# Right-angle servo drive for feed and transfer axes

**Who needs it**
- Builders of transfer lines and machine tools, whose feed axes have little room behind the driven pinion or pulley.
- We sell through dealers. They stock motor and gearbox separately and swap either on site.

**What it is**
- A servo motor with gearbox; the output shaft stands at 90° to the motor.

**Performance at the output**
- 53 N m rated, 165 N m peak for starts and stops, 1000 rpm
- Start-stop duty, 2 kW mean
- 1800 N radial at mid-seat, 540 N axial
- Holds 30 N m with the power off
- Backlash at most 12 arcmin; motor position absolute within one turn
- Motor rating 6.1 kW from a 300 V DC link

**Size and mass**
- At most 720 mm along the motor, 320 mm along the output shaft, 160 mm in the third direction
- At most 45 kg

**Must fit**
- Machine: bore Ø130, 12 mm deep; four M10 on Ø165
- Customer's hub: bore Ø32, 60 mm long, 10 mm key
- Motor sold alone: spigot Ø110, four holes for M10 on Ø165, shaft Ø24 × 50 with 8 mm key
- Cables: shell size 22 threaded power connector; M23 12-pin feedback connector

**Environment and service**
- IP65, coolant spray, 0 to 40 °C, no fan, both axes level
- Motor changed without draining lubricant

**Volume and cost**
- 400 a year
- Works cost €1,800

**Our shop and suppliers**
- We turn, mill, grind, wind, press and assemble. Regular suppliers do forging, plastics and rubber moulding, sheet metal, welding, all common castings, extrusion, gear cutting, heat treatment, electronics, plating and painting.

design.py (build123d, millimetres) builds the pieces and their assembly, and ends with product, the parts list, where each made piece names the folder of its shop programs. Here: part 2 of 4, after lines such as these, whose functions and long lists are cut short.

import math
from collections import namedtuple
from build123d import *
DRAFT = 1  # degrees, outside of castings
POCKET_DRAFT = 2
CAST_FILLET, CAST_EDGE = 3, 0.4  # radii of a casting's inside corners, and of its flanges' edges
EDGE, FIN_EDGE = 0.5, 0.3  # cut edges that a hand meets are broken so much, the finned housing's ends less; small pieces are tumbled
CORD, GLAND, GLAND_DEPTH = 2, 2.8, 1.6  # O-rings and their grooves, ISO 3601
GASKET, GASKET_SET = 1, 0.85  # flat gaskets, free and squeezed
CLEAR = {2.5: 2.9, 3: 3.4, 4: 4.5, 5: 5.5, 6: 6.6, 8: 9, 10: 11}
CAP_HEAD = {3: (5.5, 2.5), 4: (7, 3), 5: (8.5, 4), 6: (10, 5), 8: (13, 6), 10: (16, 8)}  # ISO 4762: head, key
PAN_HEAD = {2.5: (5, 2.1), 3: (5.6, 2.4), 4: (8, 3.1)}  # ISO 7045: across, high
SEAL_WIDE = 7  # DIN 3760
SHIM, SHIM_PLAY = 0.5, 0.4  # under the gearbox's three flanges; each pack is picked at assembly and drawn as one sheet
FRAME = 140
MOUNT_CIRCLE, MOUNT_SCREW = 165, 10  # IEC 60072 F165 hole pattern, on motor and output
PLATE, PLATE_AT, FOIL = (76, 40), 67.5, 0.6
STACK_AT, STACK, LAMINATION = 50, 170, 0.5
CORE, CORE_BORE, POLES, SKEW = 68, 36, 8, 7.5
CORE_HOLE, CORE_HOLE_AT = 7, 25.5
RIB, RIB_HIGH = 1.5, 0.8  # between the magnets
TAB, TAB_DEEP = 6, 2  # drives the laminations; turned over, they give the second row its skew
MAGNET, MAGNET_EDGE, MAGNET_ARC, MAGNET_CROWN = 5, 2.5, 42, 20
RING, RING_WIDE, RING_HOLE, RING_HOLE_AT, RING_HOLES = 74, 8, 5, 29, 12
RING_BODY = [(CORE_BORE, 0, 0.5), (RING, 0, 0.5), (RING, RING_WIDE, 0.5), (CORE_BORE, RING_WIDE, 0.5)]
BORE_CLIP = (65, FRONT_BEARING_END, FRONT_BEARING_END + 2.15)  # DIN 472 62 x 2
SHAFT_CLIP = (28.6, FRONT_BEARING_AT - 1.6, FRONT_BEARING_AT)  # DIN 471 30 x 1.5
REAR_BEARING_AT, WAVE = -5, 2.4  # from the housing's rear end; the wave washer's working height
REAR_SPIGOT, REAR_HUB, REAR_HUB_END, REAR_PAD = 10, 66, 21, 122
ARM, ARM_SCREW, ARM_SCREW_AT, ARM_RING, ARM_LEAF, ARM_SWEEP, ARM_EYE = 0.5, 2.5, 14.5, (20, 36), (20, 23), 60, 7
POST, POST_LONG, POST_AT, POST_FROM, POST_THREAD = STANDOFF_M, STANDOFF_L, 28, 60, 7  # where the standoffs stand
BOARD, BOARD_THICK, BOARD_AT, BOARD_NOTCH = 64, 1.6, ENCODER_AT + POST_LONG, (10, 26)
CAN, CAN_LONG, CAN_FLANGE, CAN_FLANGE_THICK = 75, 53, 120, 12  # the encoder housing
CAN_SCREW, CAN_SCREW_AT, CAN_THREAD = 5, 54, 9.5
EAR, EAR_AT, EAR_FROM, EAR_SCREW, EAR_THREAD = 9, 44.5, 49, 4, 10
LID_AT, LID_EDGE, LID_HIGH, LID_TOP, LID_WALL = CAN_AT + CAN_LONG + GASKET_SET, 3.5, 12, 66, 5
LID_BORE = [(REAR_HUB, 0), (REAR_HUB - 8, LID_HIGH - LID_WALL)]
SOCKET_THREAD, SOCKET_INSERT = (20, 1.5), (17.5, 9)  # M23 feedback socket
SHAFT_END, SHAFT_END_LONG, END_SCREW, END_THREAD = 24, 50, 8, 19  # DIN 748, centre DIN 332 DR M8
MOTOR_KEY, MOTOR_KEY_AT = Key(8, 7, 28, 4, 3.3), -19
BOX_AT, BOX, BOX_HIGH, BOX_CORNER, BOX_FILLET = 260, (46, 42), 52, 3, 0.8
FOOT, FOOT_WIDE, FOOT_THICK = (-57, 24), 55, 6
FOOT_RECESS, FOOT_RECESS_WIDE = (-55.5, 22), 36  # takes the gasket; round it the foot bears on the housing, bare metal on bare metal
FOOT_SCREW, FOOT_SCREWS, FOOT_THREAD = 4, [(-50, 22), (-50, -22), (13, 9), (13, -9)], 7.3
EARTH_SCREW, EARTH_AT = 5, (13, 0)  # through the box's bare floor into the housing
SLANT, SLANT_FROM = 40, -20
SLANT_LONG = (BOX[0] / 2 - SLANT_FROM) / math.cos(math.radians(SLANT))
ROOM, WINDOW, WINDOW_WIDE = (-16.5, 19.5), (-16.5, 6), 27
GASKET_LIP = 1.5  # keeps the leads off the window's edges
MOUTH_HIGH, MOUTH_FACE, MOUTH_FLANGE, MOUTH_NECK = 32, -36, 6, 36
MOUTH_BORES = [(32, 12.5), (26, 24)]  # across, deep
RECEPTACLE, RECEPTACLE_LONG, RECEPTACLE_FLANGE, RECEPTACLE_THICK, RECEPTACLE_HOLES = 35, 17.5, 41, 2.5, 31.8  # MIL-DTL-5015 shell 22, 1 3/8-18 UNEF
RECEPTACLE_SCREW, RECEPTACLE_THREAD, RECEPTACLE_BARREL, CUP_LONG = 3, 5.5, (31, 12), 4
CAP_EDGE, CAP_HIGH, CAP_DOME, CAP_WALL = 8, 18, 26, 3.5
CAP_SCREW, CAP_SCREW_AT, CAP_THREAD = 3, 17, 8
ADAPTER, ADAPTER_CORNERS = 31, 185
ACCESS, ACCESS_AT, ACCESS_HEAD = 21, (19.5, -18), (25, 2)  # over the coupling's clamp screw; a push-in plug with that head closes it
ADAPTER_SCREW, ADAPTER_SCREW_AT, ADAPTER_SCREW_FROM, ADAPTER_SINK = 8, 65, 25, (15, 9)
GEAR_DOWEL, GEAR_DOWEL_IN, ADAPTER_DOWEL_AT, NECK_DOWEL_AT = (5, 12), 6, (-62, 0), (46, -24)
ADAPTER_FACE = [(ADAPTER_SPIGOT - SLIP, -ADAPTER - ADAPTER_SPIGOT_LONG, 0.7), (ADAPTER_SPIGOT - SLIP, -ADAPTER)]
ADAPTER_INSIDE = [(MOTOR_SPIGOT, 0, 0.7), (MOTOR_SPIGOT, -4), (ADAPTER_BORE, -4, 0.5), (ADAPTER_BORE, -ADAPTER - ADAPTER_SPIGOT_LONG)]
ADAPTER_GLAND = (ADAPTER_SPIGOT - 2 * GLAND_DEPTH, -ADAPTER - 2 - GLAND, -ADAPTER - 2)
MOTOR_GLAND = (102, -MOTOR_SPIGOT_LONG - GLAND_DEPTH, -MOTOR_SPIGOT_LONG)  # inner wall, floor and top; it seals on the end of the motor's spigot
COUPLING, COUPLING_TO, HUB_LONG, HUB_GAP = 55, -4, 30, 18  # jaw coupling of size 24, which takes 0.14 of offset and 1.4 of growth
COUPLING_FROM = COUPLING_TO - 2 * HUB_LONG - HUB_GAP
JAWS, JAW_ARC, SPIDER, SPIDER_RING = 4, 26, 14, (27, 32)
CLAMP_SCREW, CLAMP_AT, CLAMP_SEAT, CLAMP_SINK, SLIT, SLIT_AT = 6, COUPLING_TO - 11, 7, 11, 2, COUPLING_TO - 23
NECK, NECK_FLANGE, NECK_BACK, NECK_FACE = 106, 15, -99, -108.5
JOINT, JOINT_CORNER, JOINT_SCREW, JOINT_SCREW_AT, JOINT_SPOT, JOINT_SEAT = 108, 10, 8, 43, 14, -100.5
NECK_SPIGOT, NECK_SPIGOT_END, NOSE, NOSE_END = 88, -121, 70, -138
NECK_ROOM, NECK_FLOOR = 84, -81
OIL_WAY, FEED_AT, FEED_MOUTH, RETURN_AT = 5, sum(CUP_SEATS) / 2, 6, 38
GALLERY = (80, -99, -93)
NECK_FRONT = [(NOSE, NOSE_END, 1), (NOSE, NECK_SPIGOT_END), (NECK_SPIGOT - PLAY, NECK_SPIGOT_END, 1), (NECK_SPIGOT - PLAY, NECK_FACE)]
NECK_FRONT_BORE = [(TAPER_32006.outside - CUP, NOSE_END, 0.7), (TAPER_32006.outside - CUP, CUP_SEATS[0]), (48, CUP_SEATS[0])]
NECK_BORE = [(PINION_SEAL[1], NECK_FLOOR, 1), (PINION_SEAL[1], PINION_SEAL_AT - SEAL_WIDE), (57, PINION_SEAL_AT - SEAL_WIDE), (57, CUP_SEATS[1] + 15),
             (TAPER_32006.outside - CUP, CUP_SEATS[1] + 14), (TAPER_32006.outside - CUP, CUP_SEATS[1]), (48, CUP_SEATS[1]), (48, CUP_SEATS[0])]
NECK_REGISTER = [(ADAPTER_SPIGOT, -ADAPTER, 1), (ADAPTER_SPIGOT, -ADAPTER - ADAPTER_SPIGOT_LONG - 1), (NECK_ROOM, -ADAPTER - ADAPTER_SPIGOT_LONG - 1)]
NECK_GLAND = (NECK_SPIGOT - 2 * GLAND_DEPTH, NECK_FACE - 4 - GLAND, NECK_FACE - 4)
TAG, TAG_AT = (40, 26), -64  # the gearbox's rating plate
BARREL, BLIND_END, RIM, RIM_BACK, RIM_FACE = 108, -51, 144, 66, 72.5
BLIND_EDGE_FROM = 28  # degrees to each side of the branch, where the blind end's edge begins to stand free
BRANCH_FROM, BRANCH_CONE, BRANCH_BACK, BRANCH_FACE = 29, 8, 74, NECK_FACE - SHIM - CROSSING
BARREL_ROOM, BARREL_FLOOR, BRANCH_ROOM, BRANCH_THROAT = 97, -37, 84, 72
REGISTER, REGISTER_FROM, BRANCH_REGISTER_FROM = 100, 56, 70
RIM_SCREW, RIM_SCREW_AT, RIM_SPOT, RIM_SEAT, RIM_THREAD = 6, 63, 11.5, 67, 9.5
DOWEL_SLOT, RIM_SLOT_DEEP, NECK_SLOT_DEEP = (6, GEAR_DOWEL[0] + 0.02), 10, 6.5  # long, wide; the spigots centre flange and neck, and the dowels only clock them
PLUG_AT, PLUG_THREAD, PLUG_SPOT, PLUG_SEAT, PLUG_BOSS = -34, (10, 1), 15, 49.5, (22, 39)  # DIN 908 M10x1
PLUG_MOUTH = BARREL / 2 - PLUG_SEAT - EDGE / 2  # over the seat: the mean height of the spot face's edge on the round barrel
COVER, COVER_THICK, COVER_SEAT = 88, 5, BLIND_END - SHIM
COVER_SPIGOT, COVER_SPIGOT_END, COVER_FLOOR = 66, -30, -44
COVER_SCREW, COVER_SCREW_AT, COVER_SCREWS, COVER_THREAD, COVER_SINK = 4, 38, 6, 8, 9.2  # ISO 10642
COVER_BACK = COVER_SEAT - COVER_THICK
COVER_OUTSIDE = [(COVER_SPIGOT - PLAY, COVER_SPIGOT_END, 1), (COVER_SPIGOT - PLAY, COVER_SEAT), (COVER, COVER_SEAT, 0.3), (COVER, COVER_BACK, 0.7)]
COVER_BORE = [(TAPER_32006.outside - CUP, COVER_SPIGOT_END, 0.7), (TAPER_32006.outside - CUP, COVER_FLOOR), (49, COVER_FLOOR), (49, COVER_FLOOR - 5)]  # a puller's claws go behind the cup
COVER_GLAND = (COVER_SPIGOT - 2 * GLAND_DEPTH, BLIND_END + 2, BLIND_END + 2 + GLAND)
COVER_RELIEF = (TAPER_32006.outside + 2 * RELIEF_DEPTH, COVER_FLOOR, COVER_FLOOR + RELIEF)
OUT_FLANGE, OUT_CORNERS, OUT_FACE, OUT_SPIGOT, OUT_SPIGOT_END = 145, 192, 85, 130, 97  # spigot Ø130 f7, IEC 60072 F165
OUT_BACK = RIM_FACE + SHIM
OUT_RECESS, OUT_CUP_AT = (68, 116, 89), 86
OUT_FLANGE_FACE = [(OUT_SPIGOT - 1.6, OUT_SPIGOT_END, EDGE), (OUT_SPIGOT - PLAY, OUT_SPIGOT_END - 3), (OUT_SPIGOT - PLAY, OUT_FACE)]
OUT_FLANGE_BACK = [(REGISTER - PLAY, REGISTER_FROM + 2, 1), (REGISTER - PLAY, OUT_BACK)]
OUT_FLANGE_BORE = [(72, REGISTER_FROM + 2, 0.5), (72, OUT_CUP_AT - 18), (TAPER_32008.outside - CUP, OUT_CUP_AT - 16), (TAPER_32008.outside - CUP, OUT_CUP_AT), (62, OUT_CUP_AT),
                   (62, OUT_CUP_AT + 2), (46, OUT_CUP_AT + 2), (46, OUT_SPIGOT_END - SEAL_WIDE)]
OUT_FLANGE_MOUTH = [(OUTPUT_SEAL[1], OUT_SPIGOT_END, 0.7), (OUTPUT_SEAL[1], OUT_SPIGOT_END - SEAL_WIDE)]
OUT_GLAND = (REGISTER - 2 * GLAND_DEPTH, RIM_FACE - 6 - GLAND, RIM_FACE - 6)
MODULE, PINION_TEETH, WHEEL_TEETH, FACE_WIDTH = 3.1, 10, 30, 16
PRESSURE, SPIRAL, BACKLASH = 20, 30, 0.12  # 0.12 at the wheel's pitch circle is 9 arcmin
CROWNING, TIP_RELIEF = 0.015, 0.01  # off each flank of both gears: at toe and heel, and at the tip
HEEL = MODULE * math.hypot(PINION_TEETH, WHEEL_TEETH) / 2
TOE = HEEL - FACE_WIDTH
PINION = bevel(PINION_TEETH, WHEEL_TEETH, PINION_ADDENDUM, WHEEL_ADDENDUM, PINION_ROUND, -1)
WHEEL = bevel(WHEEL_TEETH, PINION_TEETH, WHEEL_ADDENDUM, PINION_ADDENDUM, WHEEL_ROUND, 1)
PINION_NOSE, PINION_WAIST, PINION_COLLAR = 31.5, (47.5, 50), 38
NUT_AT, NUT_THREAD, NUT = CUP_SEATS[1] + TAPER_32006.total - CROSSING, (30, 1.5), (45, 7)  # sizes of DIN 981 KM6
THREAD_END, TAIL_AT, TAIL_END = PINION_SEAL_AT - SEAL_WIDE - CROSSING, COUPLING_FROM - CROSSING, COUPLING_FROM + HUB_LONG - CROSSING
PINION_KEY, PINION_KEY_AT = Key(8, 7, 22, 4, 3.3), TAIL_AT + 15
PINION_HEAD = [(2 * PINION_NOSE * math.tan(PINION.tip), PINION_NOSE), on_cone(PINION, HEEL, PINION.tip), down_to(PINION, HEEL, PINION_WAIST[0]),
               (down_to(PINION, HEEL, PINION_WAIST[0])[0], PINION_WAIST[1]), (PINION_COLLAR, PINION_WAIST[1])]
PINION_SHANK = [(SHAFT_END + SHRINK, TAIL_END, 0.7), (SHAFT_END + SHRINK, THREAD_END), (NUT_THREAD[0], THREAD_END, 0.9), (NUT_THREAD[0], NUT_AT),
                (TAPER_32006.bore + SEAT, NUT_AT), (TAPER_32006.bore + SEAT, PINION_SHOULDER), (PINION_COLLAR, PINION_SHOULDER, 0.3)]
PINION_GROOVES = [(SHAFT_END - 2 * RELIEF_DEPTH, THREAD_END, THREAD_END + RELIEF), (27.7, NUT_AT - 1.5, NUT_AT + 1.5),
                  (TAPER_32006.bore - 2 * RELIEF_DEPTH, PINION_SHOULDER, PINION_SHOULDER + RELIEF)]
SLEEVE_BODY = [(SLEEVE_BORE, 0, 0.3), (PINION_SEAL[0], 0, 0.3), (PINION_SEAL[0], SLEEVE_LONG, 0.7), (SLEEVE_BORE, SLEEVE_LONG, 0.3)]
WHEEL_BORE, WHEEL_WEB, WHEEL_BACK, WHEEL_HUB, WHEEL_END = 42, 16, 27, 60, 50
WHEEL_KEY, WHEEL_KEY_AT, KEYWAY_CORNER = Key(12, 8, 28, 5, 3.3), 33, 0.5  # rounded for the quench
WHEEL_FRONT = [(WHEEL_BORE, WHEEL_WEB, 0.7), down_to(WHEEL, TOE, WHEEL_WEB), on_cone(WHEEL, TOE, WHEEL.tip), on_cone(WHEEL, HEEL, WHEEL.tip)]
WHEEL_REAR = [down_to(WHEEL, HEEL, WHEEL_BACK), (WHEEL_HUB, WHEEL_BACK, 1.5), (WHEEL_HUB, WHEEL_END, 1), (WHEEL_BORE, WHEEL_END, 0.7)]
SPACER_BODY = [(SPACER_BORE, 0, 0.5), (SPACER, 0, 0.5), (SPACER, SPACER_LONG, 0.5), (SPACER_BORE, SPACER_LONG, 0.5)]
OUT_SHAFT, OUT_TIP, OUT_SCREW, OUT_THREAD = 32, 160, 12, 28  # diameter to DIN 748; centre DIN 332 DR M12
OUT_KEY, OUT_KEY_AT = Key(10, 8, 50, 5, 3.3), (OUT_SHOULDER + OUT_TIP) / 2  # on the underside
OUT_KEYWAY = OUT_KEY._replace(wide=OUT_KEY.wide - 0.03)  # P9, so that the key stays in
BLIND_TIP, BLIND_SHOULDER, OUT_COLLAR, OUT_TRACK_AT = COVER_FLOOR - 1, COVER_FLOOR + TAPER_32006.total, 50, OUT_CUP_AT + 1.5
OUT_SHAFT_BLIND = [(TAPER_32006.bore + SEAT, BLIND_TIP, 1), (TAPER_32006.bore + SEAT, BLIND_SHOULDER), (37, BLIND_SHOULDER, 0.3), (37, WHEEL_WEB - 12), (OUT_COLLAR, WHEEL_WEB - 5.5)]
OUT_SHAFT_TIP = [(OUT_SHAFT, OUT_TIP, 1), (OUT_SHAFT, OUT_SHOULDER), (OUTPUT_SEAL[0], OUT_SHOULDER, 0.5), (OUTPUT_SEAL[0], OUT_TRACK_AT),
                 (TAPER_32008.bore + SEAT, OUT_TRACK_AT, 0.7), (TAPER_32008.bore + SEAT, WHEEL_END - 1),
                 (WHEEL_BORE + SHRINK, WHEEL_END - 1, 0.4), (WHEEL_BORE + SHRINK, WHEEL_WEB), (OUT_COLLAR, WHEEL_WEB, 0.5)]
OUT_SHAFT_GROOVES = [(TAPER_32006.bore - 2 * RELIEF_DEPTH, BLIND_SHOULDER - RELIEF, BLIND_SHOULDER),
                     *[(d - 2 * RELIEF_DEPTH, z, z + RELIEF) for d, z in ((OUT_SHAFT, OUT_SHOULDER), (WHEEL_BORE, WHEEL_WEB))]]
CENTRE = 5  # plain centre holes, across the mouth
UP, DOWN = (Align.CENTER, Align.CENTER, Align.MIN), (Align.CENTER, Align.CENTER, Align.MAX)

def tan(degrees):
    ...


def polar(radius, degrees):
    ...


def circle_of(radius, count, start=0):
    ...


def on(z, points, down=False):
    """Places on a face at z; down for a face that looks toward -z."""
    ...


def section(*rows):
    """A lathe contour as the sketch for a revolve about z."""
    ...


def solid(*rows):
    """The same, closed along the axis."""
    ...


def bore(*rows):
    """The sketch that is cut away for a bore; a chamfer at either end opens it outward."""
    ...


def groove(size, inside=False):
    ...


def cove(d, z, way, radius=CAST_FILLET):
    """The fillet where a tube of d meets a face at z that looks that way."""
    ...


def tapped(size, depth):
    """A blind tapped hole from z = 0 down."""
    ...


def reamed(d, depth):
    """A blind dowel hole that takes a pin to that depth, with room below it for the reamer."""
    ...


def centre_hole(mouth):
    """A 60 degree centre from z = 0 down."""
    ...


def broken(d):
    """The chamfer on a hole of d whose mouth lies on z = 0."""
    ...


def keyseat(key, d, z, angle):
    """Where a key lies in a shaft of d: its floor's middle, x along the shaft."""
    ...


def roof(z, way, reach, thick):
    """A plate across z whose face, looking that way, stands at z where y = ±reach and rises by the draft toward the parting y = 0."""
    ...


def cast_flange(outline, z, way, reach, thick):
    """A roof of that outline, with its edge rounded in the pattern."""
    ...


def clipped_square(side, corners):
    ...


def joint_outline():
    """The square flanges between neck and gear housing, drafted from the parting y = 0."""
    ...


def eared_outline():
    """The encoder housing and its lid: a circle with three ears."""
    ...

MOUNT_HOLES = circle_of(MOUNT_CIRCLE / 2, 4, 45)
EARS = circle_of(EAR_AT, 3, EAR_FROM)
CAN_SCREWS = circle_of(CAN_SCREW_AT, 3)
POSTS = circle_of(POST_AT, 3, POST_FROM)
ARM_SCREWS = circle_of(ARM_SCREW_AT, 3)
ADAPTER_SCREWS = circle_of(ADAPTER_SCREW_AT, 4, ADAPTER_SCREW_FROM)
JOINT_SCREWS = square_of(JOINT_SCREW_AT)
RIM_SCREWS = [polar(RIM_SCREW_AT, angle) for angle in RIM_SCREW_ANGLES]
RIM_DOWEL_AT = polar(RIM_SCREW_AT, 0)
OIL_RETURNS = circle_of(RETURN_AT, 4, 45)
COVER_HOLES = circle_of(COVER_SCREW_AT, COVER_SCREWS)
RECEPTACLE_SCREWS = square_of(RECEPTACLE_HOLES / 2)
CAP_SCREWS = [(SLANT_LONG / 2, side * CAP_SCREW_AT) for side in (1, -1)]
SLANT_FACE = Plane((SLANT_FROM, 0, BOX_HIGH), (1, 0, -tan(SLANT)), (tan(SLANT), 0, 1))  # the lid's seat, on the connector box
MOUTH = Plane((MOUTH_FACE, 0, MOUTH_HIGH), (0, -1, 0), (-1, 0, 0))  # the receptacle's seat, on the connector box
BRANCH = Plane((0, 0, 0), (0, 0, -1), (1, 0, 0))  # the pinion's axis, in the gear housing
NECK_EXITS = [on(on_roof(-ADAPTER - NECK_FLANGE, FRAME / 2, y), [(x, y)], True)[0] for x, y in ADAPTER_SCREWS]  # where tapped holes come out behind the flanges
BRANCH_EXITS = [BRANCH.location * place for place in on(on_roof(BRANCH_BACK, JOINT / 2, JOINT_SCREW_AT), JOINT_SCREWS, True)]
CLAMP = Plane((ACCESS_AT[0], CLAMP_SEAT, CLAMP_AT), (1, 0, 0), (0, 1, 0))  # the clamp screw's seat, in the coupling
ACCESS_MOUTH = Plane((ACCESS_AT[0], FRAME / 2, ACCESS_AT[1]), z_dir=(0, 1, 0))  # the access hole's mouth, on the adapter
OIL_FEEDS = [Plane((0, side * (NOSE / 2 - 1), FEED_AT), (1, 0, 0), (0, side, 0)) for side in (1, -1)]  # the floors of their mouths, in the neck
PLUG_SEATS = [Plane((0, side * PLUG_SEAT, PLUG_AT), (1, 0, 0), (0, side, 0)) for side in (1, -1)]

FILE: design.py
def make_rotor_lamination():
    with BuildPart() as lamination:
        with BuildSketch():
            Circle(CORE / 2)
            with PolarLocations(CORE / 2, POLES, (SKEW + 360 / POLES) / 2):
                RectangleRounded(2 * RIB_HIGH, RIB, 0.3)
            with PolarLocations(CORE_HOLE_AT, POLES, SKEW / 2):
                Circle(CORE_HOLE / 2, mode=Mode.SUBTRACT)
            Circle(CORE_BORE / 2, mode=Mode.SUBTRACT)
            with Locations((-CORE_BORE / 2, 0)):
                RectangleRounded(2 * TAB_DEEP, TAB - 0.1, 0.5)
        extrude(amount=LAMINATION)
    return lamination.part


def make_magnet():
    inner, edge, half = CORE / 2, CORE / 2 + MAGNET_EDGE, MAGNET_ARC / 2
    with BuildPart() as magnet:
        with BuildSketch():
            with BuildLine():
                ThreePointArc(polar(inner, -half), (inner, 0), polar(inner, half))
                ThreePointArc(polar(inner + MAGNET, -MAGNET_CROWN / 2), (inner + MAGNET, 0), polar(inner + MAGNET, MAGNET_CROWN / 2))
                for side in (1, -1):
                    Polyline(polar(inner, side * half), polar(edge, side * half), polar(inner + MAGNET, side * MAGNET_CROWN / 2))
            make_face()
        extrude(amount=STACK / 2)
    return magnet.part


def make_balancing_ring():
    with BuildPart() as ring:
        revolve(section(*RING_BODY))
        with Locations(on(RING_WIDE, circle_of(RING_HOLE_AT, RING_HOLES))):
            Hole(RING_HOLE / 2)
    return ring.part


def make_rating_plate():
    with BuildPart() as plate:
        with BuildSketch():
            RectangleRounded(*PLATE, 1.5)
        extrude(amount=FOIL)
    return plate.part


# ==== Feedback

def can_outside(top):
    """The encoder housing's cast outside: a flange, and a tube that is drafted toward the lid."""
    with BuildPart(mode=Mode.PRIVATE) as can:
        with BuildSketch():
            Circle(CAN_FLANGE / 2)
        extrude(amount=CAN_FLANGE_THICK, taper=DRAFT)
        fillet(can.edges().group_by(Axis.Z)[-1], 1.5)
        extrude(eared_outline().moved(Pos(0, 0, top)), top - CAN_FLANGE_THICK + 1, dir=(0, 0, -1), taper=-DRAFT)
        fillet(can.faces().filter_by(Plane.XY).sort_by(Axis.Z)[1].inner_wires()[0].edges(), 2)
    return can.part


def make_encoder_housing():
    with BuildPart() as can:
        add(can_outside(CAN_LONG))
        revolve(bore((REAR_HUB, 0, 1), (REAR_HUB, CAN_LONG)), mode=Mode.SUBTRACT)
        with Locations(on(CAN_FLANGE_THICK, CAN_SCREWS)):
            Hole(CLEAR[CAN_SCREW] / 2)
        with Locations(on(CAN_LONG, EARS)):
            add(tapped(EAR_SCREW, EAR_THREAD), mode=Mode.SUBTRACT)
    return can.part


def make_encoder_lid():
    with BuildPart() as lid:
        extrude(eared_outline(), LID_EDGE, dir=(0, 0, 1))
        revolve(solid((CAN, LID_EDGE), (LID_TOP, LID_HIGH)))
        revolve(solid(*LID_BORE), mode=Mode.SUBTRACT)
        with Locations(on(LID_HIGH, [(0, 0)])):
            Hole(SOCKET_THREAD[0] / 2)
        with Locations(on(LID_EDGE, EARS)):
            Hole(CLEAR[EAR_SCREW] / 2)
    return lid.part


def make_encoder_gasket():
    with BuildPart() as gasket:
        with BuildSketch():
            add(eared_outline())
            Circle(REAR_HUB / 2, mode=Mode.SUBTRACT)
            with Locations(EARS):
                Circle(CLEAR[EAR_SCREW] / 2, mode=Mode.SUBTRACT)
        extrude(amount=GASKET)
    return gasket.part


def make_torque_arm():
    """Three curved leaves: stiff round the axis, soft along it (20 N/mm, free for 1 mm each way)."""
    middle, wide = sum(ARM_LEAF) / 2, ARM_LEAF[1] - ARM_LEAF[0]
    with BuildPart() as arm:
        with BuildSketch() as outline:
            Circle(ARM_RING[1] / 2)
            with PolarLocations(0, 3, POST_FROM):
                SlotArc(Edge.make_three_point_arc(polar(middle, 0), polar(middle, -ARM_SWEEP / 2), polar(middle, -ARM_SWEEP)), wide)
            with PolarLocations((POST_AT + middle) / 2, 3, POST_FROM):
                Rectangle(POST_AT - middle, wide)
            with PolarLocations(middle - 3, 3, POST_FROM - ARM_SWEEP):
                Rectangle(6, wide)
            with Locations(POSTS):
                Circle(ARM_EYE / 2)
            fillet([v for v in outline.vertices() if any(abs(math.hypot(v.X, v.Y) - r) < 0.01 for r in (ARM_RING[1] / 2, ARM_LEAF[0])) and abs(v.Y) > 0.01
                    and min(math.dist((v.X, v.Y), p) for p in circle_of(middle - 3, 3, POST_FROM - ARM_SWEEP)) < wide], 0.8)
            Circle(ARM_RING[0] / 2, mode=Mode.SUBTRACT)
            for places, size in ((POSTS, POST), (ARM_SCREWS, ARM_SCREW)):
                with Locations(places):
                    Circle(CLEAR[size] / 2, mode=Mode.SUBTRACT)
        extrude(amount=ARM)
    return arm.part


def make_feedback_board():
    with BuildPart() as board:
        with BuildSketch():
            Circle(BOARD / 2)
            with Locations((BOARD / 2, 0)):  # the encoder's leads come through here
                RectangleRounded(BOARD - 2 * BOARD_NOTCH[1], BOARD_NOTCH[0], 1, mode=Mode.SUBTRACT)
            with Locations(POSTS):
                Circle(1.6, mode=Mode.SUBTRACT)
        extrude(amount=BOARD_THICK)
    return board.part


# ==== Power connector

def foot_outline():
    with BuildSketch(mode=Mode.PRIVATE) as outline:
        with Locations((sum(FOOT) / 2, 0)):
            RectangleRounded(FOOT[1] - FOOT[0], FOOT_WIDE, BOX_CORNER + 1)
    return outline.face()


def room_outline(ends, inset=0, wide=WINDOW_WIDE):
    with BuildSketch(mode=Mode.PRIVATE) as outline:
        with Locations((sum(ends) / 2, 0)):
            RectangleRounded(ends[1] - ends[0] - 2 * inset, wide - 2 * inset, BOX_CORNER + 0.5 - inset)
    return outline.face()


def box_outside(stock=0):
    """The connector box as cast, with that much stock on its three seats."""
    with BuildPart(mode=Mode.PRIVATE) as box:
        with BuildSketch():
            Rectangle(*BOX)
        extrude(amount=BOX_HIGH)
        fillet(box.edges().filter_by(Axis.Z), 1.5)
        with BuildSketch(MOUTH):
            RectangleRounded(MOUTH_NECK, MOUTH_NECK, BOX_CORNER)
        extrude(amount=MOUTH_FACE + BOX[0] / 2 - 1)
        with BuildSketch(MOUTH.offset(stock)):
            RectangleRounded(RECEPTACLE_FLANGE, RECEPTACLE_FLANGE, BOX_CORNER + 1)
        extrude(amount=-MOUTH_FLANGE - stock)
        fillet([edge for face in box.faces().filter_by(Plane.YZ) for wire in face.inner_wires() for edge in wire.edges()], BOX_FILLET)
        split(bisect_by=SLANT_FACE.offset(stock), keep=Keep.BOTTOM)
        extrude(foot_outline().moved(Pos(0, 0, -stock)), FOOT_THICK + stock, dir=(0, 0, 1))
        fillet(box.faces().filter_by(Plane.XY).sort_by(Axis.Z)[1].inner_wires()[0].edges(), BOX_FILLET)
    return box.part


def box_room(top):
    """The room for the leads, open up to top, and their window in the foot."""
    with BuildPart(mode=Mode.PRIVATE) as room:
        extrude(room_outline(ROOM).moved(Pos(0, 0, FOOT_THICK)), top - FOOT_THICK, dir=(0, 0, 1))
        fillet(room.edges().group_by(Axis.Z)[0], BOX_FILLET)
        extrude(room_outline(WINDOW).moved(Pos(0, 0, -BOX_FILLET)), FOOT_THICK + 3 * BOX_FILLET, dir=(0, 0, 1))
    return room.part


def make_connector_box():
    with BuildPart() as box:
        add(box_outside())
        add(box_room(BOX_HIGH + 1), mode=Mode.SUBTRACT)
        with Locations(MOUTH):
            for d, deep in MOUTH_BORES:
                Cylinder(d / 2, deep, align=DOWN, mode=Mode.SUBTRACT)
        with Locations([MOUTH.location * place for place in on(0, RECEPTACLE_SCREWS)]):
            add(tapped(RECEPTACLE_SCREW, RECEPTACLE_THREAD), mode=Mode.SUBTRACT)
        with Locations([SLANT_FACE.location * place for place in on(0, CAP_SCREWS)]):
            add(tapped(CAP_SCREW, CAP_THREAD), mode=Mode.SUBTRACT)
        with Locations(on(FOOT_THICK, FOOT_SCREWS)):
            Cylinder(CLEAR[FOOT_SCREW] / 2, FOOT_THICK, align=DOWN, mode=Mode.SUBTRACT)
        with Locations(on(FOOT_THICK, [EARTH_AT])):
            Cylinder(CLEAR[EARTH_SCREW] / 2, FOOT_THICK, align=DOWN, mode=Mode.SUBTRACT)
        extrude(room_outline(FOOT_RECESS, wide=FOOT_RECESS_WIDE), GASKET_SET, dir=(0, 0, 1), mode=Mode.SUBTRACT)
    return box.part


def cap_block(high, wide, inset=0, below=0):
    """A hipped block on the slant whose ends run on with the box's top and back."""
    front, back = inset / math.sin(math.radians(SLANT)) + 1, SLANT_LONG - inset / math.cos(math.radians(SLANT)) - 1
    profile = [(front, -below), (front, 1), (front + (high - 1) / tan(SLANT), high), (back - (high - 1) * tan(SLANT), high), (back, 1), (back, -below)]
    return Solid.extrude(Face(Wire.make_polygon([(x, -wide / 2, z) for x, z in profile])), (0, wide, 0))


def cap_casting(stock=0):
    with BuildPart(mode=Mode.PRIVATE) as cap:
        add(cap_block(CAP_EDGE, BOX[1], below=stock))
        chamfer(cap.edges().filter_by(lambda e: abs(e.center().Y) > BOX[1] / 2 - 0.1 and 2 < e.center().Z < CAP_EDGE - 1), 0.9)
        add(cap_block(CAP_HIGH, CAP_DOME))
        with BuildPart(mode=Mode.SUBTRACT) as hollow:
            add(cap_block(CAP_HIGH - CAP_WALL, CAP_DOME - 2 * CAP_WALL, CAP_WALL, stock + 1))
            fillet([edge for edge in hollow.edges() if edge.center().Z > -stock - 0.9], BOX_FILLET)
    return cap.part


def make_connector_lid():
    with BuildPart() as cap:
        add(cap_casting())
        with Locations(on(CAP_EDGE, CAP_SCREWS)):
            Hole(CLEAR[CAP_SCREW] / 2)
    return cap.part


def make_foot_gasket():
    with BuildPart() as gasket:
        with BuildSketch():
            add(room_outline(FOOT_RECESS, 0.5, FOOT_RECESS_WIDE))
            add(room_outline(WINDOW, GASKET_LIP), mode=Mode.SUBTRACT)
            with Locations(FOOT_SCREWS[2:]):
                Circle(CLEAR[FOOT_SCREW] / 2, mode=Mode.SUBTRACT)
            with Locations(EARTH_AT):
                Circle(CLEAR[EARTH_SCREW] / 2, mode=Mode.SUBTRACT)
            with Locations(((FOOT_RECESS[0] + WINDOW[0]) / 2 + 2, 0)):  # room for the squeezed rubber
                RectangleRounded(18, FOOT_RECESS_WIDE - 12, BOX_CORNER, mode=Mode.SUBTRACT)
        extrude(amount=GASKET)
    return gasket.part


def make_lid_gasket():
    with BuildPart() as gasket:
        with BuildSketch():
            with Locations((SLANT_LONG / 2, 0)):
                RectangleRounded(SLANT_LONG - 1, BOX[1], 1.5)
                RectangleRounded(SLANT_LONG - 10, WINDOW_WIDE - 3, BOX_CORNER, mode=Mode.SUBTRACT)
            with Locations(CAP_SCREWS):
                Circle(CLEAR[CAP_SCREW] / 2, mode=Mode.SUBTRACT)
        extrude(amount=GASKET)
    return gasket.part


def make_receptacle_gasket():
    with BuildPart() as gasket:
        with BuildSketch():
            RectangleRounded(RECEPTACLE_FLANGE, RECEPTACLE_FLANGE, BOX_CORNER + 1)
            Circle(MOUTH_BORES[0][0] / 2, mode=Mode.SUBTRACT)
            with Locations(RECEPTACLE_SCREWS):
                Circle(RECEPTACLE_SCREW / 2 + 0.05, mode=Mode.SUBTRACT)
        extrude(amount=GASKET)
    return gasket.part


# ==== Gearbox

def make_adapter():
    with BuildPart() as adapter:
        extrude(clipped_square(FRAME, ADAPTER_CORNERS), ADAPTER, dir=(0, 0, -1))
        revolve(solid(*ADAPTER_FACE))
        revolve(bore(*ADAPTER_INSIDE), mode=Mode.SUBTRACT)
        revolve(groove(ADAPTER_GLAND), mode=Mode.SUBTRACT)
        inner, floor, top = MOTOR_GLAND
        revolve(section((inner, floor), (inner + 2 * GLAND, floor), (inner + 2 * GLAND, top), (inner, top)), mode=Mode.SUBTRACT)
        with Locations(on(0, MOUNT_HOLES)):
            Hole(MOUNT_SCREW / 2)
        with Locations(on(0, ADAPTER_SCREWS)):
            CounterBoreHole(CLEAR[ADAPTER_SCREW] / 2, ADAPTER_SINK[0] / 2, ADAPTER_SINK[1])
        with Locations(on(-ADAPTER, [ADAPTER_DOWEL_AT], True)):
            add(reamed(GEAR_DOWEL[0], GEAR_DOWEL_IN), mode=Mode.SUBTRACT)
        with Locations(ACCESS_MOUTH):  # over the coupling's clamp screw
            Cylinder(ACCESS / 2, FRAME / 2 - ACCESS_AT[0], align=DOWN, mode=Mode.SUBTRACT)
    return adapter.part


def neck_outside(big_outline, stock=0):
    """The neck's cast tube between its two flanges, parted at y = 0."""
    back = -ADAPTER - NECK_FLANGE
    with BuildPart(mode=Mode.PRIVATE) as neck:
        with BuildPart():
            add(roof(back, -1, FRAME / 2, NECK_FLANGE + stock))
            revolve(cove(NECK, back, -1, CAST_FILLET + 1))
            extrude(big_outline.moved(Pos(0, 0, back)), 2 * NECK_FLANGE, both=True, mode=Mode.INTERSECT)
        with BuildPart():
            revolve(cove(NECK, NECK_BACK, 1, CAST_FILLET + 1))
            extrude(joint_outline(), -NECK_FACE, dir=(0, 0, -1), mode=Mode.INTERSECT)
            add(cast_flange(joint_outline(), NECK_BACK, 1, JOINT / 2, NECK_BACK - NECK_FACE + stock))
        revolve(solid((NECK, NECK_BACK - 1), (NECK, back + 1)))
    return neck.part


def neck_room(mouth):
    """The cored room round the coupling, open at mouth."""
    with BuildPart(mode=Mode.PRIVATE) as room:
        revolve(solid((NECK_ROOM, NECK_FLOOR), (NECK_ROOM, mouth)))
        fillet(room.edges().group_by(Axis.Z)[0], CAST_FILLET + 1)
    return room.part


def make_neck():
    with BuildPart() as neck:
        add(neck_outside(clipped_square(FRAME, ADAPTER_CORNERS)))
        chamfer(neck.edges().filter_by(lambda e: all(abs(v.Z + ADAPTER + NECK_FLANGE) < 2 and max(abs(v.X), abs(v.Y)) > FRAME / 2 - 0.01 for v in e.vertices())), EDGE)
        revolve(solid(*NECK_FRONT))
        add(neck_room(-ADAPTER), mode=Mode.SUBTRACT)
        revolve(bore(*NECK_FRONT_BORE[:-1], *NECK_BORE[::-1]), mode=Mode.SUBTRACT)
        revolve(bore(*NECK_REGISTER), mode=Mode.SUBTRACT)
        revolve(groove(NECK_GLAND), mode=Mode.SUBTRACT)
        revolve(solid((GALLERY[0], GALLERY[1]), (GALLERY[0], GALLERY[2])), mode=Mode.SUBTRACT)
        with Locations(OIL_FEEDS):
            Cylinder(FEED_MOUTH / 2, NECK_SPIGOT / 2, align=UP, mode=Mode.SUBTRACT)
            Cylinder(OIL_WAY / 2, NOSE / 4, align=DOWN, mode=Mode.SUBTRACT)
        with Locations(on(NECK_SPIGOT_END, OIL_RETURNS)):
            Cylinder(OIL_WAY / 2, GALLERY[1] + 1 - NECK_SPIGOT_END, align=UP, mode=Mode.SUBTRACT)
        with Locations(on(-ADAPTER, JOINT_SCREWS)):  # screw and driver pass the large flange
            CounterBoreHole(CLEAR[JOINT_SCREW] / 2, JOINT_SPOT / 2, -ADAPTER - JOINT_SEAT)
        with Locations(on(-ADAPTER, ADAPTER_SCREWS)):
            Cylinder(ADAPTER_SCREW / 2, NECK_FLANGE + 3, align=DOWN, mode=Mode.SUBTRACT)
        with Locations(NECK_EXITS):
            add(broken(ADAPTER_SCREW), mode=Mode.SUBTRACT)
        with Locations(on(-ADAPTER, [ADAPTER_DOWEL_AT]) + on(NECK_FACE, [NECK_DOWEL_AT], True)):
            add(reamed(GEAR_DOWEL[0], GEAR_DOWEL_IN), mode=Mode.SUBTRACT)
    return neck.part


def gear_housing_outside(stock=0):
    """Barrel, rim, branch and branch flange as cast, parted at y = 0, with that much stock on the three faces."""
    with BuildPart(mode=Mode.PRIVATE) as branch:
        with BuildPart():
            revolve(cove(NECK, BRANCH_BACK, -1))
            extrude(joint_outline(), 2 * BRANCH_FACE, dir=(0, 0, 1), mode=Mode.INTERSECT)
            add(cast_flange(joint_outline(), BRANCH_BACK, -1, JOINT / 2, BRANCH_FACE - BRANCH_BACK + stock))
        revolve(solid((NECK, BRANCH_BACK - 5), (NECK, BRANCH_BACK + 1)))
    with BuildPart(mode=Mode.PRIVATE) as stub:
        revolve(solid((NECK - 2 * BRANCH_CONE - 8, BRANCH_FROM - 4), (NECK, BRANCH_FROM + BRANCH_CONE), (NECK, BRANCH_BACK - 4)))
        fillet(stub.edges().filter_by(GeomType.CIRCLE).sort_by(Axis.Z)[1], 6)
    with BuildPart(mode=Mode.PRIVATE) as housing:
        revolve(solid((BARREL, BLIND_END - 20), (BARREL, RIM_FACE + stock)))
        with Locations(BRANCH):
            add(stub.part)
        seam = housing.edges().filter_by(lambda e: e.geom_type == GeomType.BSPLINE)
        fillet(seam, CAST_FILLET)
        with Locations(BRANCH):
            add(branch.part)
        with BuildPart():
            add(cast_flange(Face(Wire.make_circle(RIM / 2)).rotate(Axis.Z, 90), RIM_BACK, -1, RIM / 2, RIM_FACE - RIM_BACK + stock))
            revolve(cove(BARREL, RIM_BACK, -1))
        with Locations((0, 0, BLIND_END - stock)):
            Cylinder(BARREL / 2 + 5, 30, align=DOWN, mode=Mode.SUBTRACT)
    return housing.part


def gear_housing_room(mouth, branch_mouth):
    """The cored room for wheel and pinion, with the bosses behind the oil plugs."""
    with BuildPart(mode=Mode.PRIVATE) as branch:
        revolve(solid((BRANCH_THROAT, BRANCH_FROM - 12), (BRANCH_THROAT, BRANCH_FROM + 12), (BRANCH_ROOM, BRANCH_FROM + 22), (BRANCH_ROOM, branch_mouth)))
    with BuildPart(mode=Mode.PRIVATE) as room:
        revolve(solid((BARREL_ROOM, BARREL_FLOOR), (BARREL_ROOM, mouth)))
        fillet(room.edges().group_by(Axis.Z)[0], CAST_FILLET + 1)
        with Locations(PLUG_SEATS):
            with Locations((0, 0, PLUG_BOSS[1] - PLUG_SEAT)):
                Cone(PLUG_BOSS[0] / 2 - 1, PLUG_BOSS[0] / 2 + 1, PLUG_SEAT - PLUG_BOSS[1], align=UP, mode=Mode.SUBTRACT)
        with Locations(BRANCH):
            add(branch.part)
    return room.part


def dowel_slot(at):
    """The gear housing's slot for a dowel; it points at the spigot's axis."""
    with BuildSketch(mode=Mode.PRIVATE) as slot:
        with Locations(at):
            SlotOverall(*DOWEL_SLOT, rotation=math.degrees(math.atan2(at[1], at[0])))
    return slot.face()

def make_gear_housing():
    with BuildPart() as housing:
        add(gear_housing_outside())
        add(gear_housing_room(RIM_FACE, BRANCH_FACE), mode=Mode.SUBTRACT)
        edge = section((BARREL - 4 * EDGE, BLIND_END - EDGE), (BARREL + 2 * EDGE, BLIND_END - EDGE), (BARREL + 2 * EDGE, BLIND_END + 2 * EDGE))
        revolve(edge.rotate(Axis.Z, BLIND_EDGE_FROM), Axis.Z, 360 - 2 * BLIND_EDGE_FROM, mode=Mode.SUBTRACT)
        revolve(bore((REGISTER, RIM_FACE, 1), (REGISTER, REGISTER_FROM)), mode=Mode.SUBTRACT)
        revolve(bore((COVER_SPIGOT, BLIND_END, 1), (COVER_SPIGOT, BARREL_FLOOR + 1)), mode=Mode.SUBTRACT)
        revolve(BRANCH * bore((NECK_SPIGOT, BRANCH_FACE, 1), (NECK_SPIGOT, BRANCH_REGISTER_FROM)), Axis.X, mode=Mode.SUBTRACT)
        with Locations(on(RIM_SEAT, RIM_SCREWS, True)):
            Cylinder(RIM_SPOT / 2, 6, align=UP, mode=Mode.SUBTRACT)
            Cylinder(CLEAR[RIM_SCREW] / 2, RIM_FACE - RIM_SEAT, align=DOWN, mode=Mode.SUBTRACT)
        with BuildSketch(Plane.XY.offset(RIM_FACE)):
            add(dowel_slot(RIM_DOWEL_AT))
        extrude(amount=-RIM_SLOT_DEEP, mode=Mode.SUBTRACT)
        with Locations(on(BLIND_END, COVER_HOLES, True)):
            add(tapped(COVER_SCREW, COVER_THREAD), mode=Mode.SUBTRACT)
        with Locations([BRANCH.location * place for place in on(BRANCH_FACE, JOINT_SCREWS)]):
            Cylinder(JOINT_SCREW / 2, 13, align=DOWN, mode=Mode.SUBTRACT)
        with Locations(BRANCH_EXITS):
            add(broken(JOINT_SCREW), mode=Mode.SUBTRACT)
        with BuildSketch(BRANCH.offset(BRANCH_FACE)):
            add(dowel_slot(NECK_DOWEL_AT))
        extrude(amount=-NECK_SLOT_DEEP, mode=Mode.SUBTRACT)
        with Locations(PLUG_SEATS):  # filler above; drain below
            Cylinder(PLUG_SPOT / 2, 10, align=UP, mode=Mode.SUBTRACT)
            Cylinder(PLUG_THREAD[0] / 2, PLUG_SEAT - COVER_SPIGOT / 2 + 1, align=DOWN, mode=Mode.SUBTRACT)
            with Locations((0, 0, PLUG_MOUTH)):
                add(broken(PLUG_SPOT), mode=Mode.SUBTRACT)
    return housing.part


def make_blind_cover():
    with BuildPart() as cover:
        revolve(section((0, COVER_BACK), *COVER_OUTSIDE[::-1], *COVER_BORE, (0, COVER_BORE[-1][1])))
        revolve(groove(COVER_GLAND), mode=Mode.SUBTRACT)
        revolve(groove(COVER_RELIEF, inside=True), mode=Mode.SUBTRACT)
        with Locations(on(COVER_BACK, COVER_HOLES, True)):
            CounterSinkHole(CLEAR[COVER_SCREW] / 2, COVER_SINK / 2, COVER_THICK + 1, 90)
    return cover.part


def flange_outline():
    with BuildSketch(mode=Mode.PRIVATE) as outline:
        add(clipped_square(OUT_FLANGE, OUT_CORNERS))
        fillet(outline.vertices(), 6)
    return outline.face()


def recess_mouth(top):
    """The inner and outer diameter of the output flange's drafted recess at top."""
    inner, outer, floor = OUT_RECESS
    lean = 2 * (top - floor) * tan(2 * POCKET_DRAFT)
    return inner - lean, outer + lean


def flange_recess(top):
    """The cast recess between the output flange's hub and spigot, up to top."""
    inner, outer, floor = OUT_RECESS
    with BuildPart(mode=Mode.PRIVATE) as recess:
        revolve(section((inner, floor), (outer, floor), *[(d, top) for d in recess_mouth(top)[::-1]]))
        fillet(recess.edges().group_by(Axis.Z)[0], CAST_FILLET)
    return recess.part


def make_output_flange():
    """The spigot is masked and stays bright."""
    with BuildPart() as flange:
        extrude(flange_outline().moved(Pos(0, 0, OUT_FACE)), OUT_FACE - OUT_BACK, dir=(0, 0, -1), taper=POCKET_DRAFT)
        with Locations(on(OUT_FACE, MOUNT_HOLES)):
            Hole(CLEAR[MOUNT_SCREW] / 2)
        chamfer(flange.faces().filter_by(Plane.XY).edges(), EDGE)
        revolve(solid(*OUT_FLANGE_FACE))
        revolve(solid(*OUT_FLANGE_BACK))
        add(flange_recess(OUT_SPIGOT_END + 1), mode=Mode.SUBTRACT)
        (inner, outer), top = recess_mouth(OUT_SPIGOT_END), OUT_SPIGOT_END
        revolve(section((inner - 2 * EDGE, top), (inner + 2 * EDGE, top - 2 * EDGE), (outer - 2 * EDGE, top - 2 * EDGE), (outer + 2 * EDGE, top)), mode=Mode.SUBTRACT)  # its two chamfers
        revolve(bore(*OUT_FLANGE_BORE, *OUT_FLANGE_MOUTH[::-1]), mode=Mode.SUBTRACT)
        revolve(groove(OUT_GLAND), mode=Mode.SUBTRACT)
        with Locations(on(OUT_BACK, RIM_SCREWS, True)):
            add(tapped(RIM_SCREW, RIM_THREAD), mode=Mode.SUBTRACT)
        with Locations(on(OUT_BACK, [RIM_DOWEL_AT], True)):
            add(reamed(GEAR_DOWEL[0], GEAR_DOWEL_IN), mode=Mode.SUBTRACT)
    return flange.part


def shim(outline, spigot, screw, screws, dowels=()):
    with BuildPart() as sheet:
        with BuildSketch():
            add(outline)
            Circle((spigot + SHIM_PLAY) / 2, mode=Mode.SUBTRACT)
            for places, d in ((screws, CLEAR[screw]), (dowels, GEAR_DOWEL[0] + SHIM_PLAY)):
                if places:
                    with Locations(places):
                        Circle(d / 2, mode=Mode.SUBTRACT)
        extrude(amount=SHIM)
    return sheet.part


def make_pinion_shim():
    """Between neck and gear housing: it sets the pinion's depth."""
    return shim(joint_outline(), NECK_SPIGOT, JOINT_SCREW, JOINT_SCREWS, [NECK_DOWEL_AT])


def make_wheel_shim():
    """Between gear housing and output flange: it sets the backlash."""
    return shim(Circle(RIM / 2), REGISTER, RIM_SCREW, RIM_SCREWS, [RIM_DOWEL_AT])


def make_cover_shim():
    """Under the blind cover: it sets the output bearings' preload."""
    return shim(Circle(COVER / 2), COVER_SPIGOT, COVER_SCREW, COVER_HOLES)


def half_gap(gear, reach, angle):
    """Half the width of a tooth gap, as a turn about the axis, at that reach on the cone of that angle."""
    pressure = math.atan(tan(PRESSURE) / math.cos(math.radians(SPIRAL)))
    base = math.asin(math.sin(gear.pitch) * math.cos(pressure))
    involute = lambda a: math.acos(math.cos(a) / math.cos(base)) / math.sin(base) - math.acos(math.tan(base) / math.tan(a)) if a > base else 0
    at_pitch = (math.pi / 2 - 2 * gear.shift * math.tan(pressure) + BACKLASH / 2 / MODULE) / gear.teeth
    ease = CROWNING * ((2 * reach - TOE - HEEL) / FACE_WIDTH) ** 2 + TIP_RELIEF * max(0, (angle - gear.pitch) / (gear.tip - gear.pitch)) ** 2
    return at_pitch + involute(angle) - involute(gear.pitch) + ease / (reach * math.sin(angle))


def gap_way(gear, reach, angle, across):
    """The way from the apex to a point of the gap at that reach; across runs from -1 on one flank to 1 on the other."""
    turn = gear.hand * tan(SPIRAL) * math.log(2 * reach / (TOE + HEEL)) / math.sin(gear.pitch) + across * half_gap(gear, reach, angle)
    return Vector(math.sin(angle) * math.cos(turn), math.sin(angle) * math.sin(turn), math.cos(angle))


def gap_section(gear, reach):
    """The gap's outline, square to the pitch cone: two flanks and a rounded root."""
    normal = gap_way(gear, reach, gear.pitch, 0)

    def point(angle, across):
        out = reach
        for _ in range(6):
            way = gap_way(gear, out, angle, across)
            out = reach / way.dot(normal)
        return way * out

    angles = [gear.foot + (gear.tip + 0.01 - gear.foot) * k / 7 for k in range(8)]
    left, right = ([point(angle, side) for angle in angles] for side in (-1, 1))
    spline = lambda points: Edge.make_spline(points, parameters=list(range(len(points))))
    root, top = Edge.make_three_point_arc(left[0], point(gear.root, 0), right[0]), Edge.make_three_point_arc(right[-1], point(gear.tip + 0.02, 0), left[-1])
    return Wire([spline(left[::-1]), root, spline(right), top])


def tooth_gap(gear):
    return Solid.make_loft([gap_section(gear, TOE - 1 + (FACE_WIDTH + 2) * k / 4) for k in range(5)])


def make_pinion_shaft():
    with BuildPart() as shaft:
        revolve(solid(*PINION_HEAD, *PINION_SHANK[::-1]))
        for size in PINION_GROOVES:
            revolve(groove(size), mode=Mode.SUBTRACT)
        with BuildSketch(keyseat(PINION_KEY, SHAFT_END, PINION_KEY_AT, 180)):
            SlotOverall(PINION_KEY.long, PINION_KEY.wide)
        extrude(amount=PINION_KEY.high, mode=Mode.SUBTRACT)
        with Locations(on(TAIL_END, [(0, 0)]) + on(PINION_NOSE, [(0, 0)], True)):
            add(centre_hole(CENTRE), mode=Mode.SUBTRACT)
        with PolarLocations(0, PINION_TEETH):
            add(tooth_gap(PINION), mode=Mode.SUBTRACT)
    return shaft.part


def make_seal_sleeve():
    """The pinion seal's hard track. It is shrunk on with retaining compound, and can be renewed."""
    with BuildPart() as sleeve:
        revolve(section(*SLEEVE_BODY))
    return sleeve.part


def make_bevel_wheel():
    with BuildPart() as wheel:
        revolve(section(*WHEEL_FRONT, *WHEEL_REAR))
        with BuildSketch():
            RectangleRounded(WHEEL_BORE / 2 + WHEEL_KEY.in_hub, WHEEL_KEY.wide, KEYWAY_CORNER, align=(Align.MIN, Align.CENTER))
        extrude(amount=WHEEL_END, mode=Mode.SUBTRACT)
        with PolarLocations(0, WHEEL_TEETH):
            add(tooth_gap(WHEEL), mode=Mode.SUBTRACT)
    return wheel.part


def make_output_shaft():
    with BuildPart() as shaft:
        revolve(solid(*OUT_SHAFT_BLIND, *OUT_SHAFT_TIP[::-1]))
        for size in OUT_SHAFT_GROOVES:
            revolve(groove(size), mode=Mode.SUBTRACT)
        for key, d, z in ((WHEEL_KEY, WHEEL_BORE, WHEEL_KEY_AT), (OUT_KEYWAY, OUT_SHAFT, OUT_KEY_AT)):
            with BuildSketch(keyseat(key, d, z, 0)):
                SlotOverall(key.long, key.wide)
            extrude(amount=key.high, mode=Mode.SUBTRACT)
        with Locations(on(OUT_TIP, [(0, 0)])):
            add(tapped(OUT_SCREW, OUT_THREAD), mode=Mode.SUBTRACT)
            add(centre_hole(OUT_SCREW + 2), mode=Mode.SUBTRACT)
        with Locations(on(BLIND_TIP, [(0, 0)], True)):
            add(centre_hole(CENTRE), mode=Mode.SUBTRACT)
    return shaft.part


def make_wheel_spacer():
    with BuildPart() as spacer:
        revolve(section(*SPACER_BODY))
    return spacer.part


def make_gearbox_plate():
    arc = math.degrees(TAG[0] / (NECK / 2))
    with BuildPart() as plate:
        revolve(section((NECK, -TAG[1] / 2), (NECK + 2 * FOIL, -TAG[1] / 2), (NECK + 2 * FOIL, TAG[1] / 2), (NECK, TAG[1] / 2)).rotate(Axis.Z, -arc / 2), Axis.Z, arc)
    return plate.part


# ==== Bought parts

def make_cap_screw(size, long):
    """ISO 4762."""
    head, key = CAP_HEAD[size]
    with BuildPart() as screw:
        revolve(solid((size, -long, min(0.12 * size, 0.6)), (size, 0), (head, 0), (head, size, 0.08 * size)))
        with BuildSketch(Plane.XY.offset(size)):
            RegularPolygon(key / 2, 6, major_radius=False)
        extrude(amount=-0.55 * size, mode=Mode.SUBTRACT)
    return screw.part


def make_pan_screw(size, long):
    """ISO 7045."""
    head, high = PAN_HEAD[size]
    with BuildPart() as screw:
        revolve(solid((size, -long, 0.12 * size), (size, 0), (head, 0), (head, high)))
        fillet(screw.edges().group_by(Axis.Z)[-1], 0.55 * high)
        with Locations((0, 0, high)):
            for turn in (0, 90):
                Box(0.5 * head, 0.12 * head, 0.55 * high, rotation=(0, 0, turn), align=DOWN, mode=Mode.SUBTRACT)
    return screw.part


def make_sunk_screw(size, long, key):
    """ISO 10642."""
    with BuildPart() as screw:
        revolve(solid((size, -long, 0.1 * size), (size, -0.62 * size), (2.24 * size, 0)))
        with BuildSketch():
            RegularPolygon(key / 2, 6, major_radius=False)
        extrude(amount=-0.44 * size, mode=Mode.SUBTRACT)
    return screw.part


def make_washer(inside, outside, thick):
    """Also sealing rings and the bandage."""
    with BuildPart() as washer:
        revolve(section((inside, 0), (outside, 0), (outside, thick), (inside, thick)))
    return washer.part


def make_dowel(d, long):
    with BuildPart() as dowel:
        revolve(solid((d, 0, d / 10), (d, long, d / 10)))
    return dowel.part


def make_key(key):
    with BuildPart() as part:
        with BuildSketch():
            SlotOverall(key.long, key.wide)
        extrude(amount=key.high)
        chamfer(part.edges().group_by(Axis.Z)[0] + part.edges().group_by(Axis.Z)[-1], 0.3)
    return part.part


def o_ring_bore(gland):
    return round(gland[0] - 0.4)


def make_o_ring(gland):
    with BuildPart() as ring:
        Torus((o_ring_bore(gland) + CORD) / 2, CORD / 2)
    return ring.part


def make_lip_seal(size):
    """DIN 3760 A; the air side lies on z = 0."""
    d, room = size[0], size[1] - size[0]
    case = [(0.93, 0), (1, 0.1), (1, 0.9), (0.93, 1), (0.76, 1), (0.72, 0.95), (0.72, 0.28)]
    lip = [(0.3, 0.28), (0.25, 0.42), (0.3, 0.56), (0.3, 0.76), (0.36, 0.8), (0.36, 0.88), (0.3, 0.95), (0.23, 0.95), (0, 0.72), (0.205, 0.28), (0.22, 0)]
    with BuildPart() as seal:
        revolve(section(*[(d + a * room, b * SEAL_WIDE) for a, b in case], *[(d + 2 * a * SEAL_WIDE, b * SEAL_WIDE) for a, b in lip]))
        with Locations((0, 0, 0.66 * SEAL_WIDE)):
            Torus(d / 2 + 0.34 * SEAL_WIDE, 0.07 * SEAL_WIDE)
    return seal.part


def make_ball_inner(b):
    """With its balls."""
    middle = (b.bore + b.outside) / 2
    with BuildPart() as ring:
        revolve(section((b.bore, 0, 0.7), (middle - 0.62 * b.ball, 0), (middle - 0.62 * b.ball, b.wide), (b.bore, b.wide, 0.7)))
        with Locations(on(b.wide / 2, circle_of(middle / 2, b.balls))):
            Sphere(b.ball / 2)
    return ring.part


def make_ball_outer(b):
    """With both seals."""
    middle = (b.bore + b.outside) / 2
    land, lip = middle + 0.62 * b.ball, middle - 0.62 * b.ball + 0.1
    with BuildPart() as ring:
        revolve(section((b.outside, 0, 0.7), (b.outside, b.wide, 0.7), (land, b.wide), (land, b.wide - 0.5), (lip, b.wide - 0.5), (lip, b.wide - 1.5), (land, b.wide - 1.5),
                        (land, 1.5), (lip, 1.5), (lip, 0.5), (land, 0.5), (land, 0)))
        with Locations((0, 0, b.wide / 2)):
            Torus(middle / 2, b.ball / 2 + 0.02, mode=Mode.SUBTRACT)
    return ring.part


def make_taper_cup(t):
    """Its back lies on z = 0."""
    race = lambda z: (0.08 + 2 * (z - t.apex) * tan(t.angle), z)
    with BuildPart() as cup:
        revolve(section(race(0), (t.outside, 0, 0.7 * t.corner), (t.outside, t.cup, 0.3), race(t.cup)))
    return cup.part


def make_taper_cone(t):
    """With rollers and cage; its back lies at the bearing's total width."""
    taper, long = t.angle - t.lean, 0.68 * t.cone
    low, high = t.total - 0.87 * t.cone, t.total - 0.19 * t.cone
    small, large = (0.1 + 2 * (z - t.apex) * tan(t.lean - taper) for z in (low, high))
    cage, flare, middle = (t.bore + t.outside) / 2 + 0.4 * t.roller, 0.82 * t.cone * tan(t.lean), (low + high) / 2
    with BuildPart() as cone:
        revolve(section(*[(cage + way * flare - thin * 0.24 * t.roller, middle + way * 0.41 * t.cone) for way, thin in ((-1, 0), (1, 0), (1, 1), (-1, 1))]))
        with Locations([Rot(0, 0, 360 * k / t.rollers) * Pos(0, 0, t.apex) * Rot(0, t.lean, 0) * Pos(0, 0, t.reach) for k in range(t.rollers)]):
            Cone((t.reach - long / 2) * tan(taper), (t.reach + long / 2) * tan(taper), long)
        revolve(section((t.bore, t.total - t.cone, 0.3), (small + 0.24 * t.roller, t.total - t.cone), (small + 0.24 * t.roller, low), (small, low), (large, high),
                        (large + 0.7 * t.roller, high), (large + 0.7 * t.roller, t.total), (t.bore, t.total, 0.7 * t.corner)))
    return cone.part


def make_bore_circlip():
    outer, wide, lug, gap = BORE_CLIP[0] / 2, 5.5, 7.3, 8
    with BuildPart() as clip:
        with BuildSketch():
            Circle(outer)
            with Locations((0, -0.2 * wide)):
                Circle(outer - 0.8 * wide, mode=Mode.SUBTRACT)
            with Locations((0, lug / 2 - outer)):
                RectangleRounded(gap + 11, lug + 1, 2)
            Circle(outer, mode=Mode.INTERSECT)
            Rectangle(gap, 2 * outer, align=(Align.CENTER, Align.MAX), mode=Mode.SUBTRACT)
            with Locations([(side * (gap / 2 + 2.5), 5.3 - outer) for side in (1, -1)]):
                Circle(1.25, mode=Mode.SUBTRACT)
        extrude(amount=2)
    return clip.part


def make_shaft_circlip():
    inner, wide, lug, gap = SHAFT_CLIP[0] / 2, 3.5, 5, 4.2
    with BuildPart() as clip:
        with BuildSketch():
            with Locations((0, 0.2 * wide)):
                Circle(inner + 0.8 * wide)
            with Locations((0, -inner - 1)):
                Rectangle(gap + 8, 2 * lug)
            Circle(inner + lug, mode=Mode.INTERSECT)
            Circle(inner, mode=Mode.SUBTRACT)
            Rectangle(gap, 2 * inner, align=(Align.CENTER, Align.MAX), mode=Mode.SUBTRACT)
            with Locations([(side * (gap / 2 + 2), -inner - 2.5) for side in (1, -1)]):
                Circle(1, mode=Mode.SUBTRACT)
        extrude(amount=1.5)
    return clip.part


def make_wave_washer():
    """For a 6205, at its working height."""
    thick = 0.6
    wave = lambda d: Edge.make_spline([(*polar(d / 2, 10 * k), (WAVE - thick) / 2 * (1 + math.cos(math.radians(30 * k)))) for k in range(36)], periodic=True)
    with BuildPart() as washer:
        extrude(Face.make_surface_from_curves(wave(43.5), wave(51.6)), thick, dir=(0, 0, 1))
    return washer.part


def make_locknut():
    with BuildPart() as nut:
        revolve(section((NUT_THREAD[0], 0, 0.3), (38, 0), (NUT[0], 2), (NUT[0], NUT[1], 0.4), (NUT_THREAD[0], NUT[1], 0.3)))
        with PolarLocations(NUT[0] / 2, 4):
            Box(4, 5, NUT[1], align=UP, mode=Mode.SUBTRACT)
    return nut.part


def jaw_hub(end, way, turn):
    """A keyed hub of the coupling, from its outer end; its jaws point that way."""
    face, tip = end + way * HUB_LONG, end + way * (HUB_LONG + (HUB_GAP + SPIDER) / 2)
    with BuildPart(mode=Mode.PRIVATE) as hub:
        revolve(section((SHAFT_END, end, 0.5), (COUPLING, end, 0.7), (COUPLING, face), (SHAFT_END, face, 0.5)))
        for k in range(JAWS):
            jaw = section((SPIDER_RING[1], face), (COUPLING, face), (COUPLING, tip, 0.7), (SPIDER_RING[1], tip, 0.7))
            revolve(jaw.rotate(Axis.Z, turn + 360 * k / JAWS - JAW_ARC / 2), Axis.Z, JAW_ARC)
        with BuildSketch(Plane.XY.offset(end)):
            Rectangle(SHAFT_END / 2 + MOTOR_KEY.in_hub, MOTOR_KEY.wide, align=(Align.MAX, Align.CENTER))
        extrude(amount=way * HUB_LONG, mode=Mode.SUBTRACT)
    return hub.part


def make_coupling():
    """The clamping hub, on the motor's shaft."""
    with BuildPart() as hub:
        add(jaw_hub(COUPLING_TO, -1, 180 / JAWS))
        with Locations((0, 0, SLIT_AT)):  # one slit frees the clamp from the jaws, the other lets it close
            Box(COUPLING, COUPLING, SLIT, align=(Align.MIN, Align.CENTER, Align.MIN), mode=Mode.SUBTRACT)
            Box(COUPLING, SLIT, COUPLING, align=(Align.MIN, Align.CENTER, Align.MIN), mode=Mode.SUBTRACT)
        with Locations(CLAMP):
            Cylinder(CLAMP_SINK / 2, COUPLING, align=UP, mode=Mode.SUBTRACT)
            Cylinder(CLEAR[CLAMP_SCREW] / 2, CLAMP_SEAT, align=DOWN, mode=Mode.SUBTRACT)
            Cylinder(CLAMP_SCREW / 2, COUPLING, align=DOWN, mode=Mode.SUBTRACT)
    return hub.part


def make_coupling_hub():
    """The plain hub, shrunk on the pinion's tail."""
    return jaw_hub(COUPLING_FROM, 1, 0)


def make_coupling_spider():
    low, pitch = (COUPLING_FROM + COUPLING_TO - SPIDER) / 2, 180 / JAWS
    ring = lambda inside, outside: section((inside, low), (outside, low), (outside, low + SPIDER), (inside, low + SPIDER))
    with BuildPart() as spider:
        revolve(ring(*SPIDER_RING))
        for k in range(2 * JAWS):
            revolve(ring(SPIDER_RING[1] - 1, COUPLING - 1).rotate(Axis.Z, k * pitch + JAW_ARC / 2), Axis.Z, pitch - JAW_ARC)
    return spider.part


def make_oil_plug():
    with BuildPart() as plug:
        revolve(solid((PLUG_THREAD[0], -8, 0.7), (PLUG_THREAD[0], -1.5), (8.4, -1.5), (8.4, 0), (14, 0), (14, 3, 0.5)))
        with BuildSketch(Plane.XY.offset(3)):
            RegularPolygon(2.5, 6, major_radius=False)
        extrude(amount=-5, mode=Mode.SUBTRACT)
    return plug.part


def make_access_plug():
    """Its head lies on the adapter, and three ribs seal in the hole."""
    core = ACCESS - 2
    ribs = [row for z in (-9, -6, -3) for row in ((core, z), (ACCESS, z), (ACCESS, z + 1.5), (core, z + 1.5))]
    with BuildPart() as plug:
        revolve(solid((core, -10, 0.7), *ribs, (core, 0), (ACCESS_HEAD[0], 0), (*ACCESS_HEAD, 0.5)))
    return plug.part
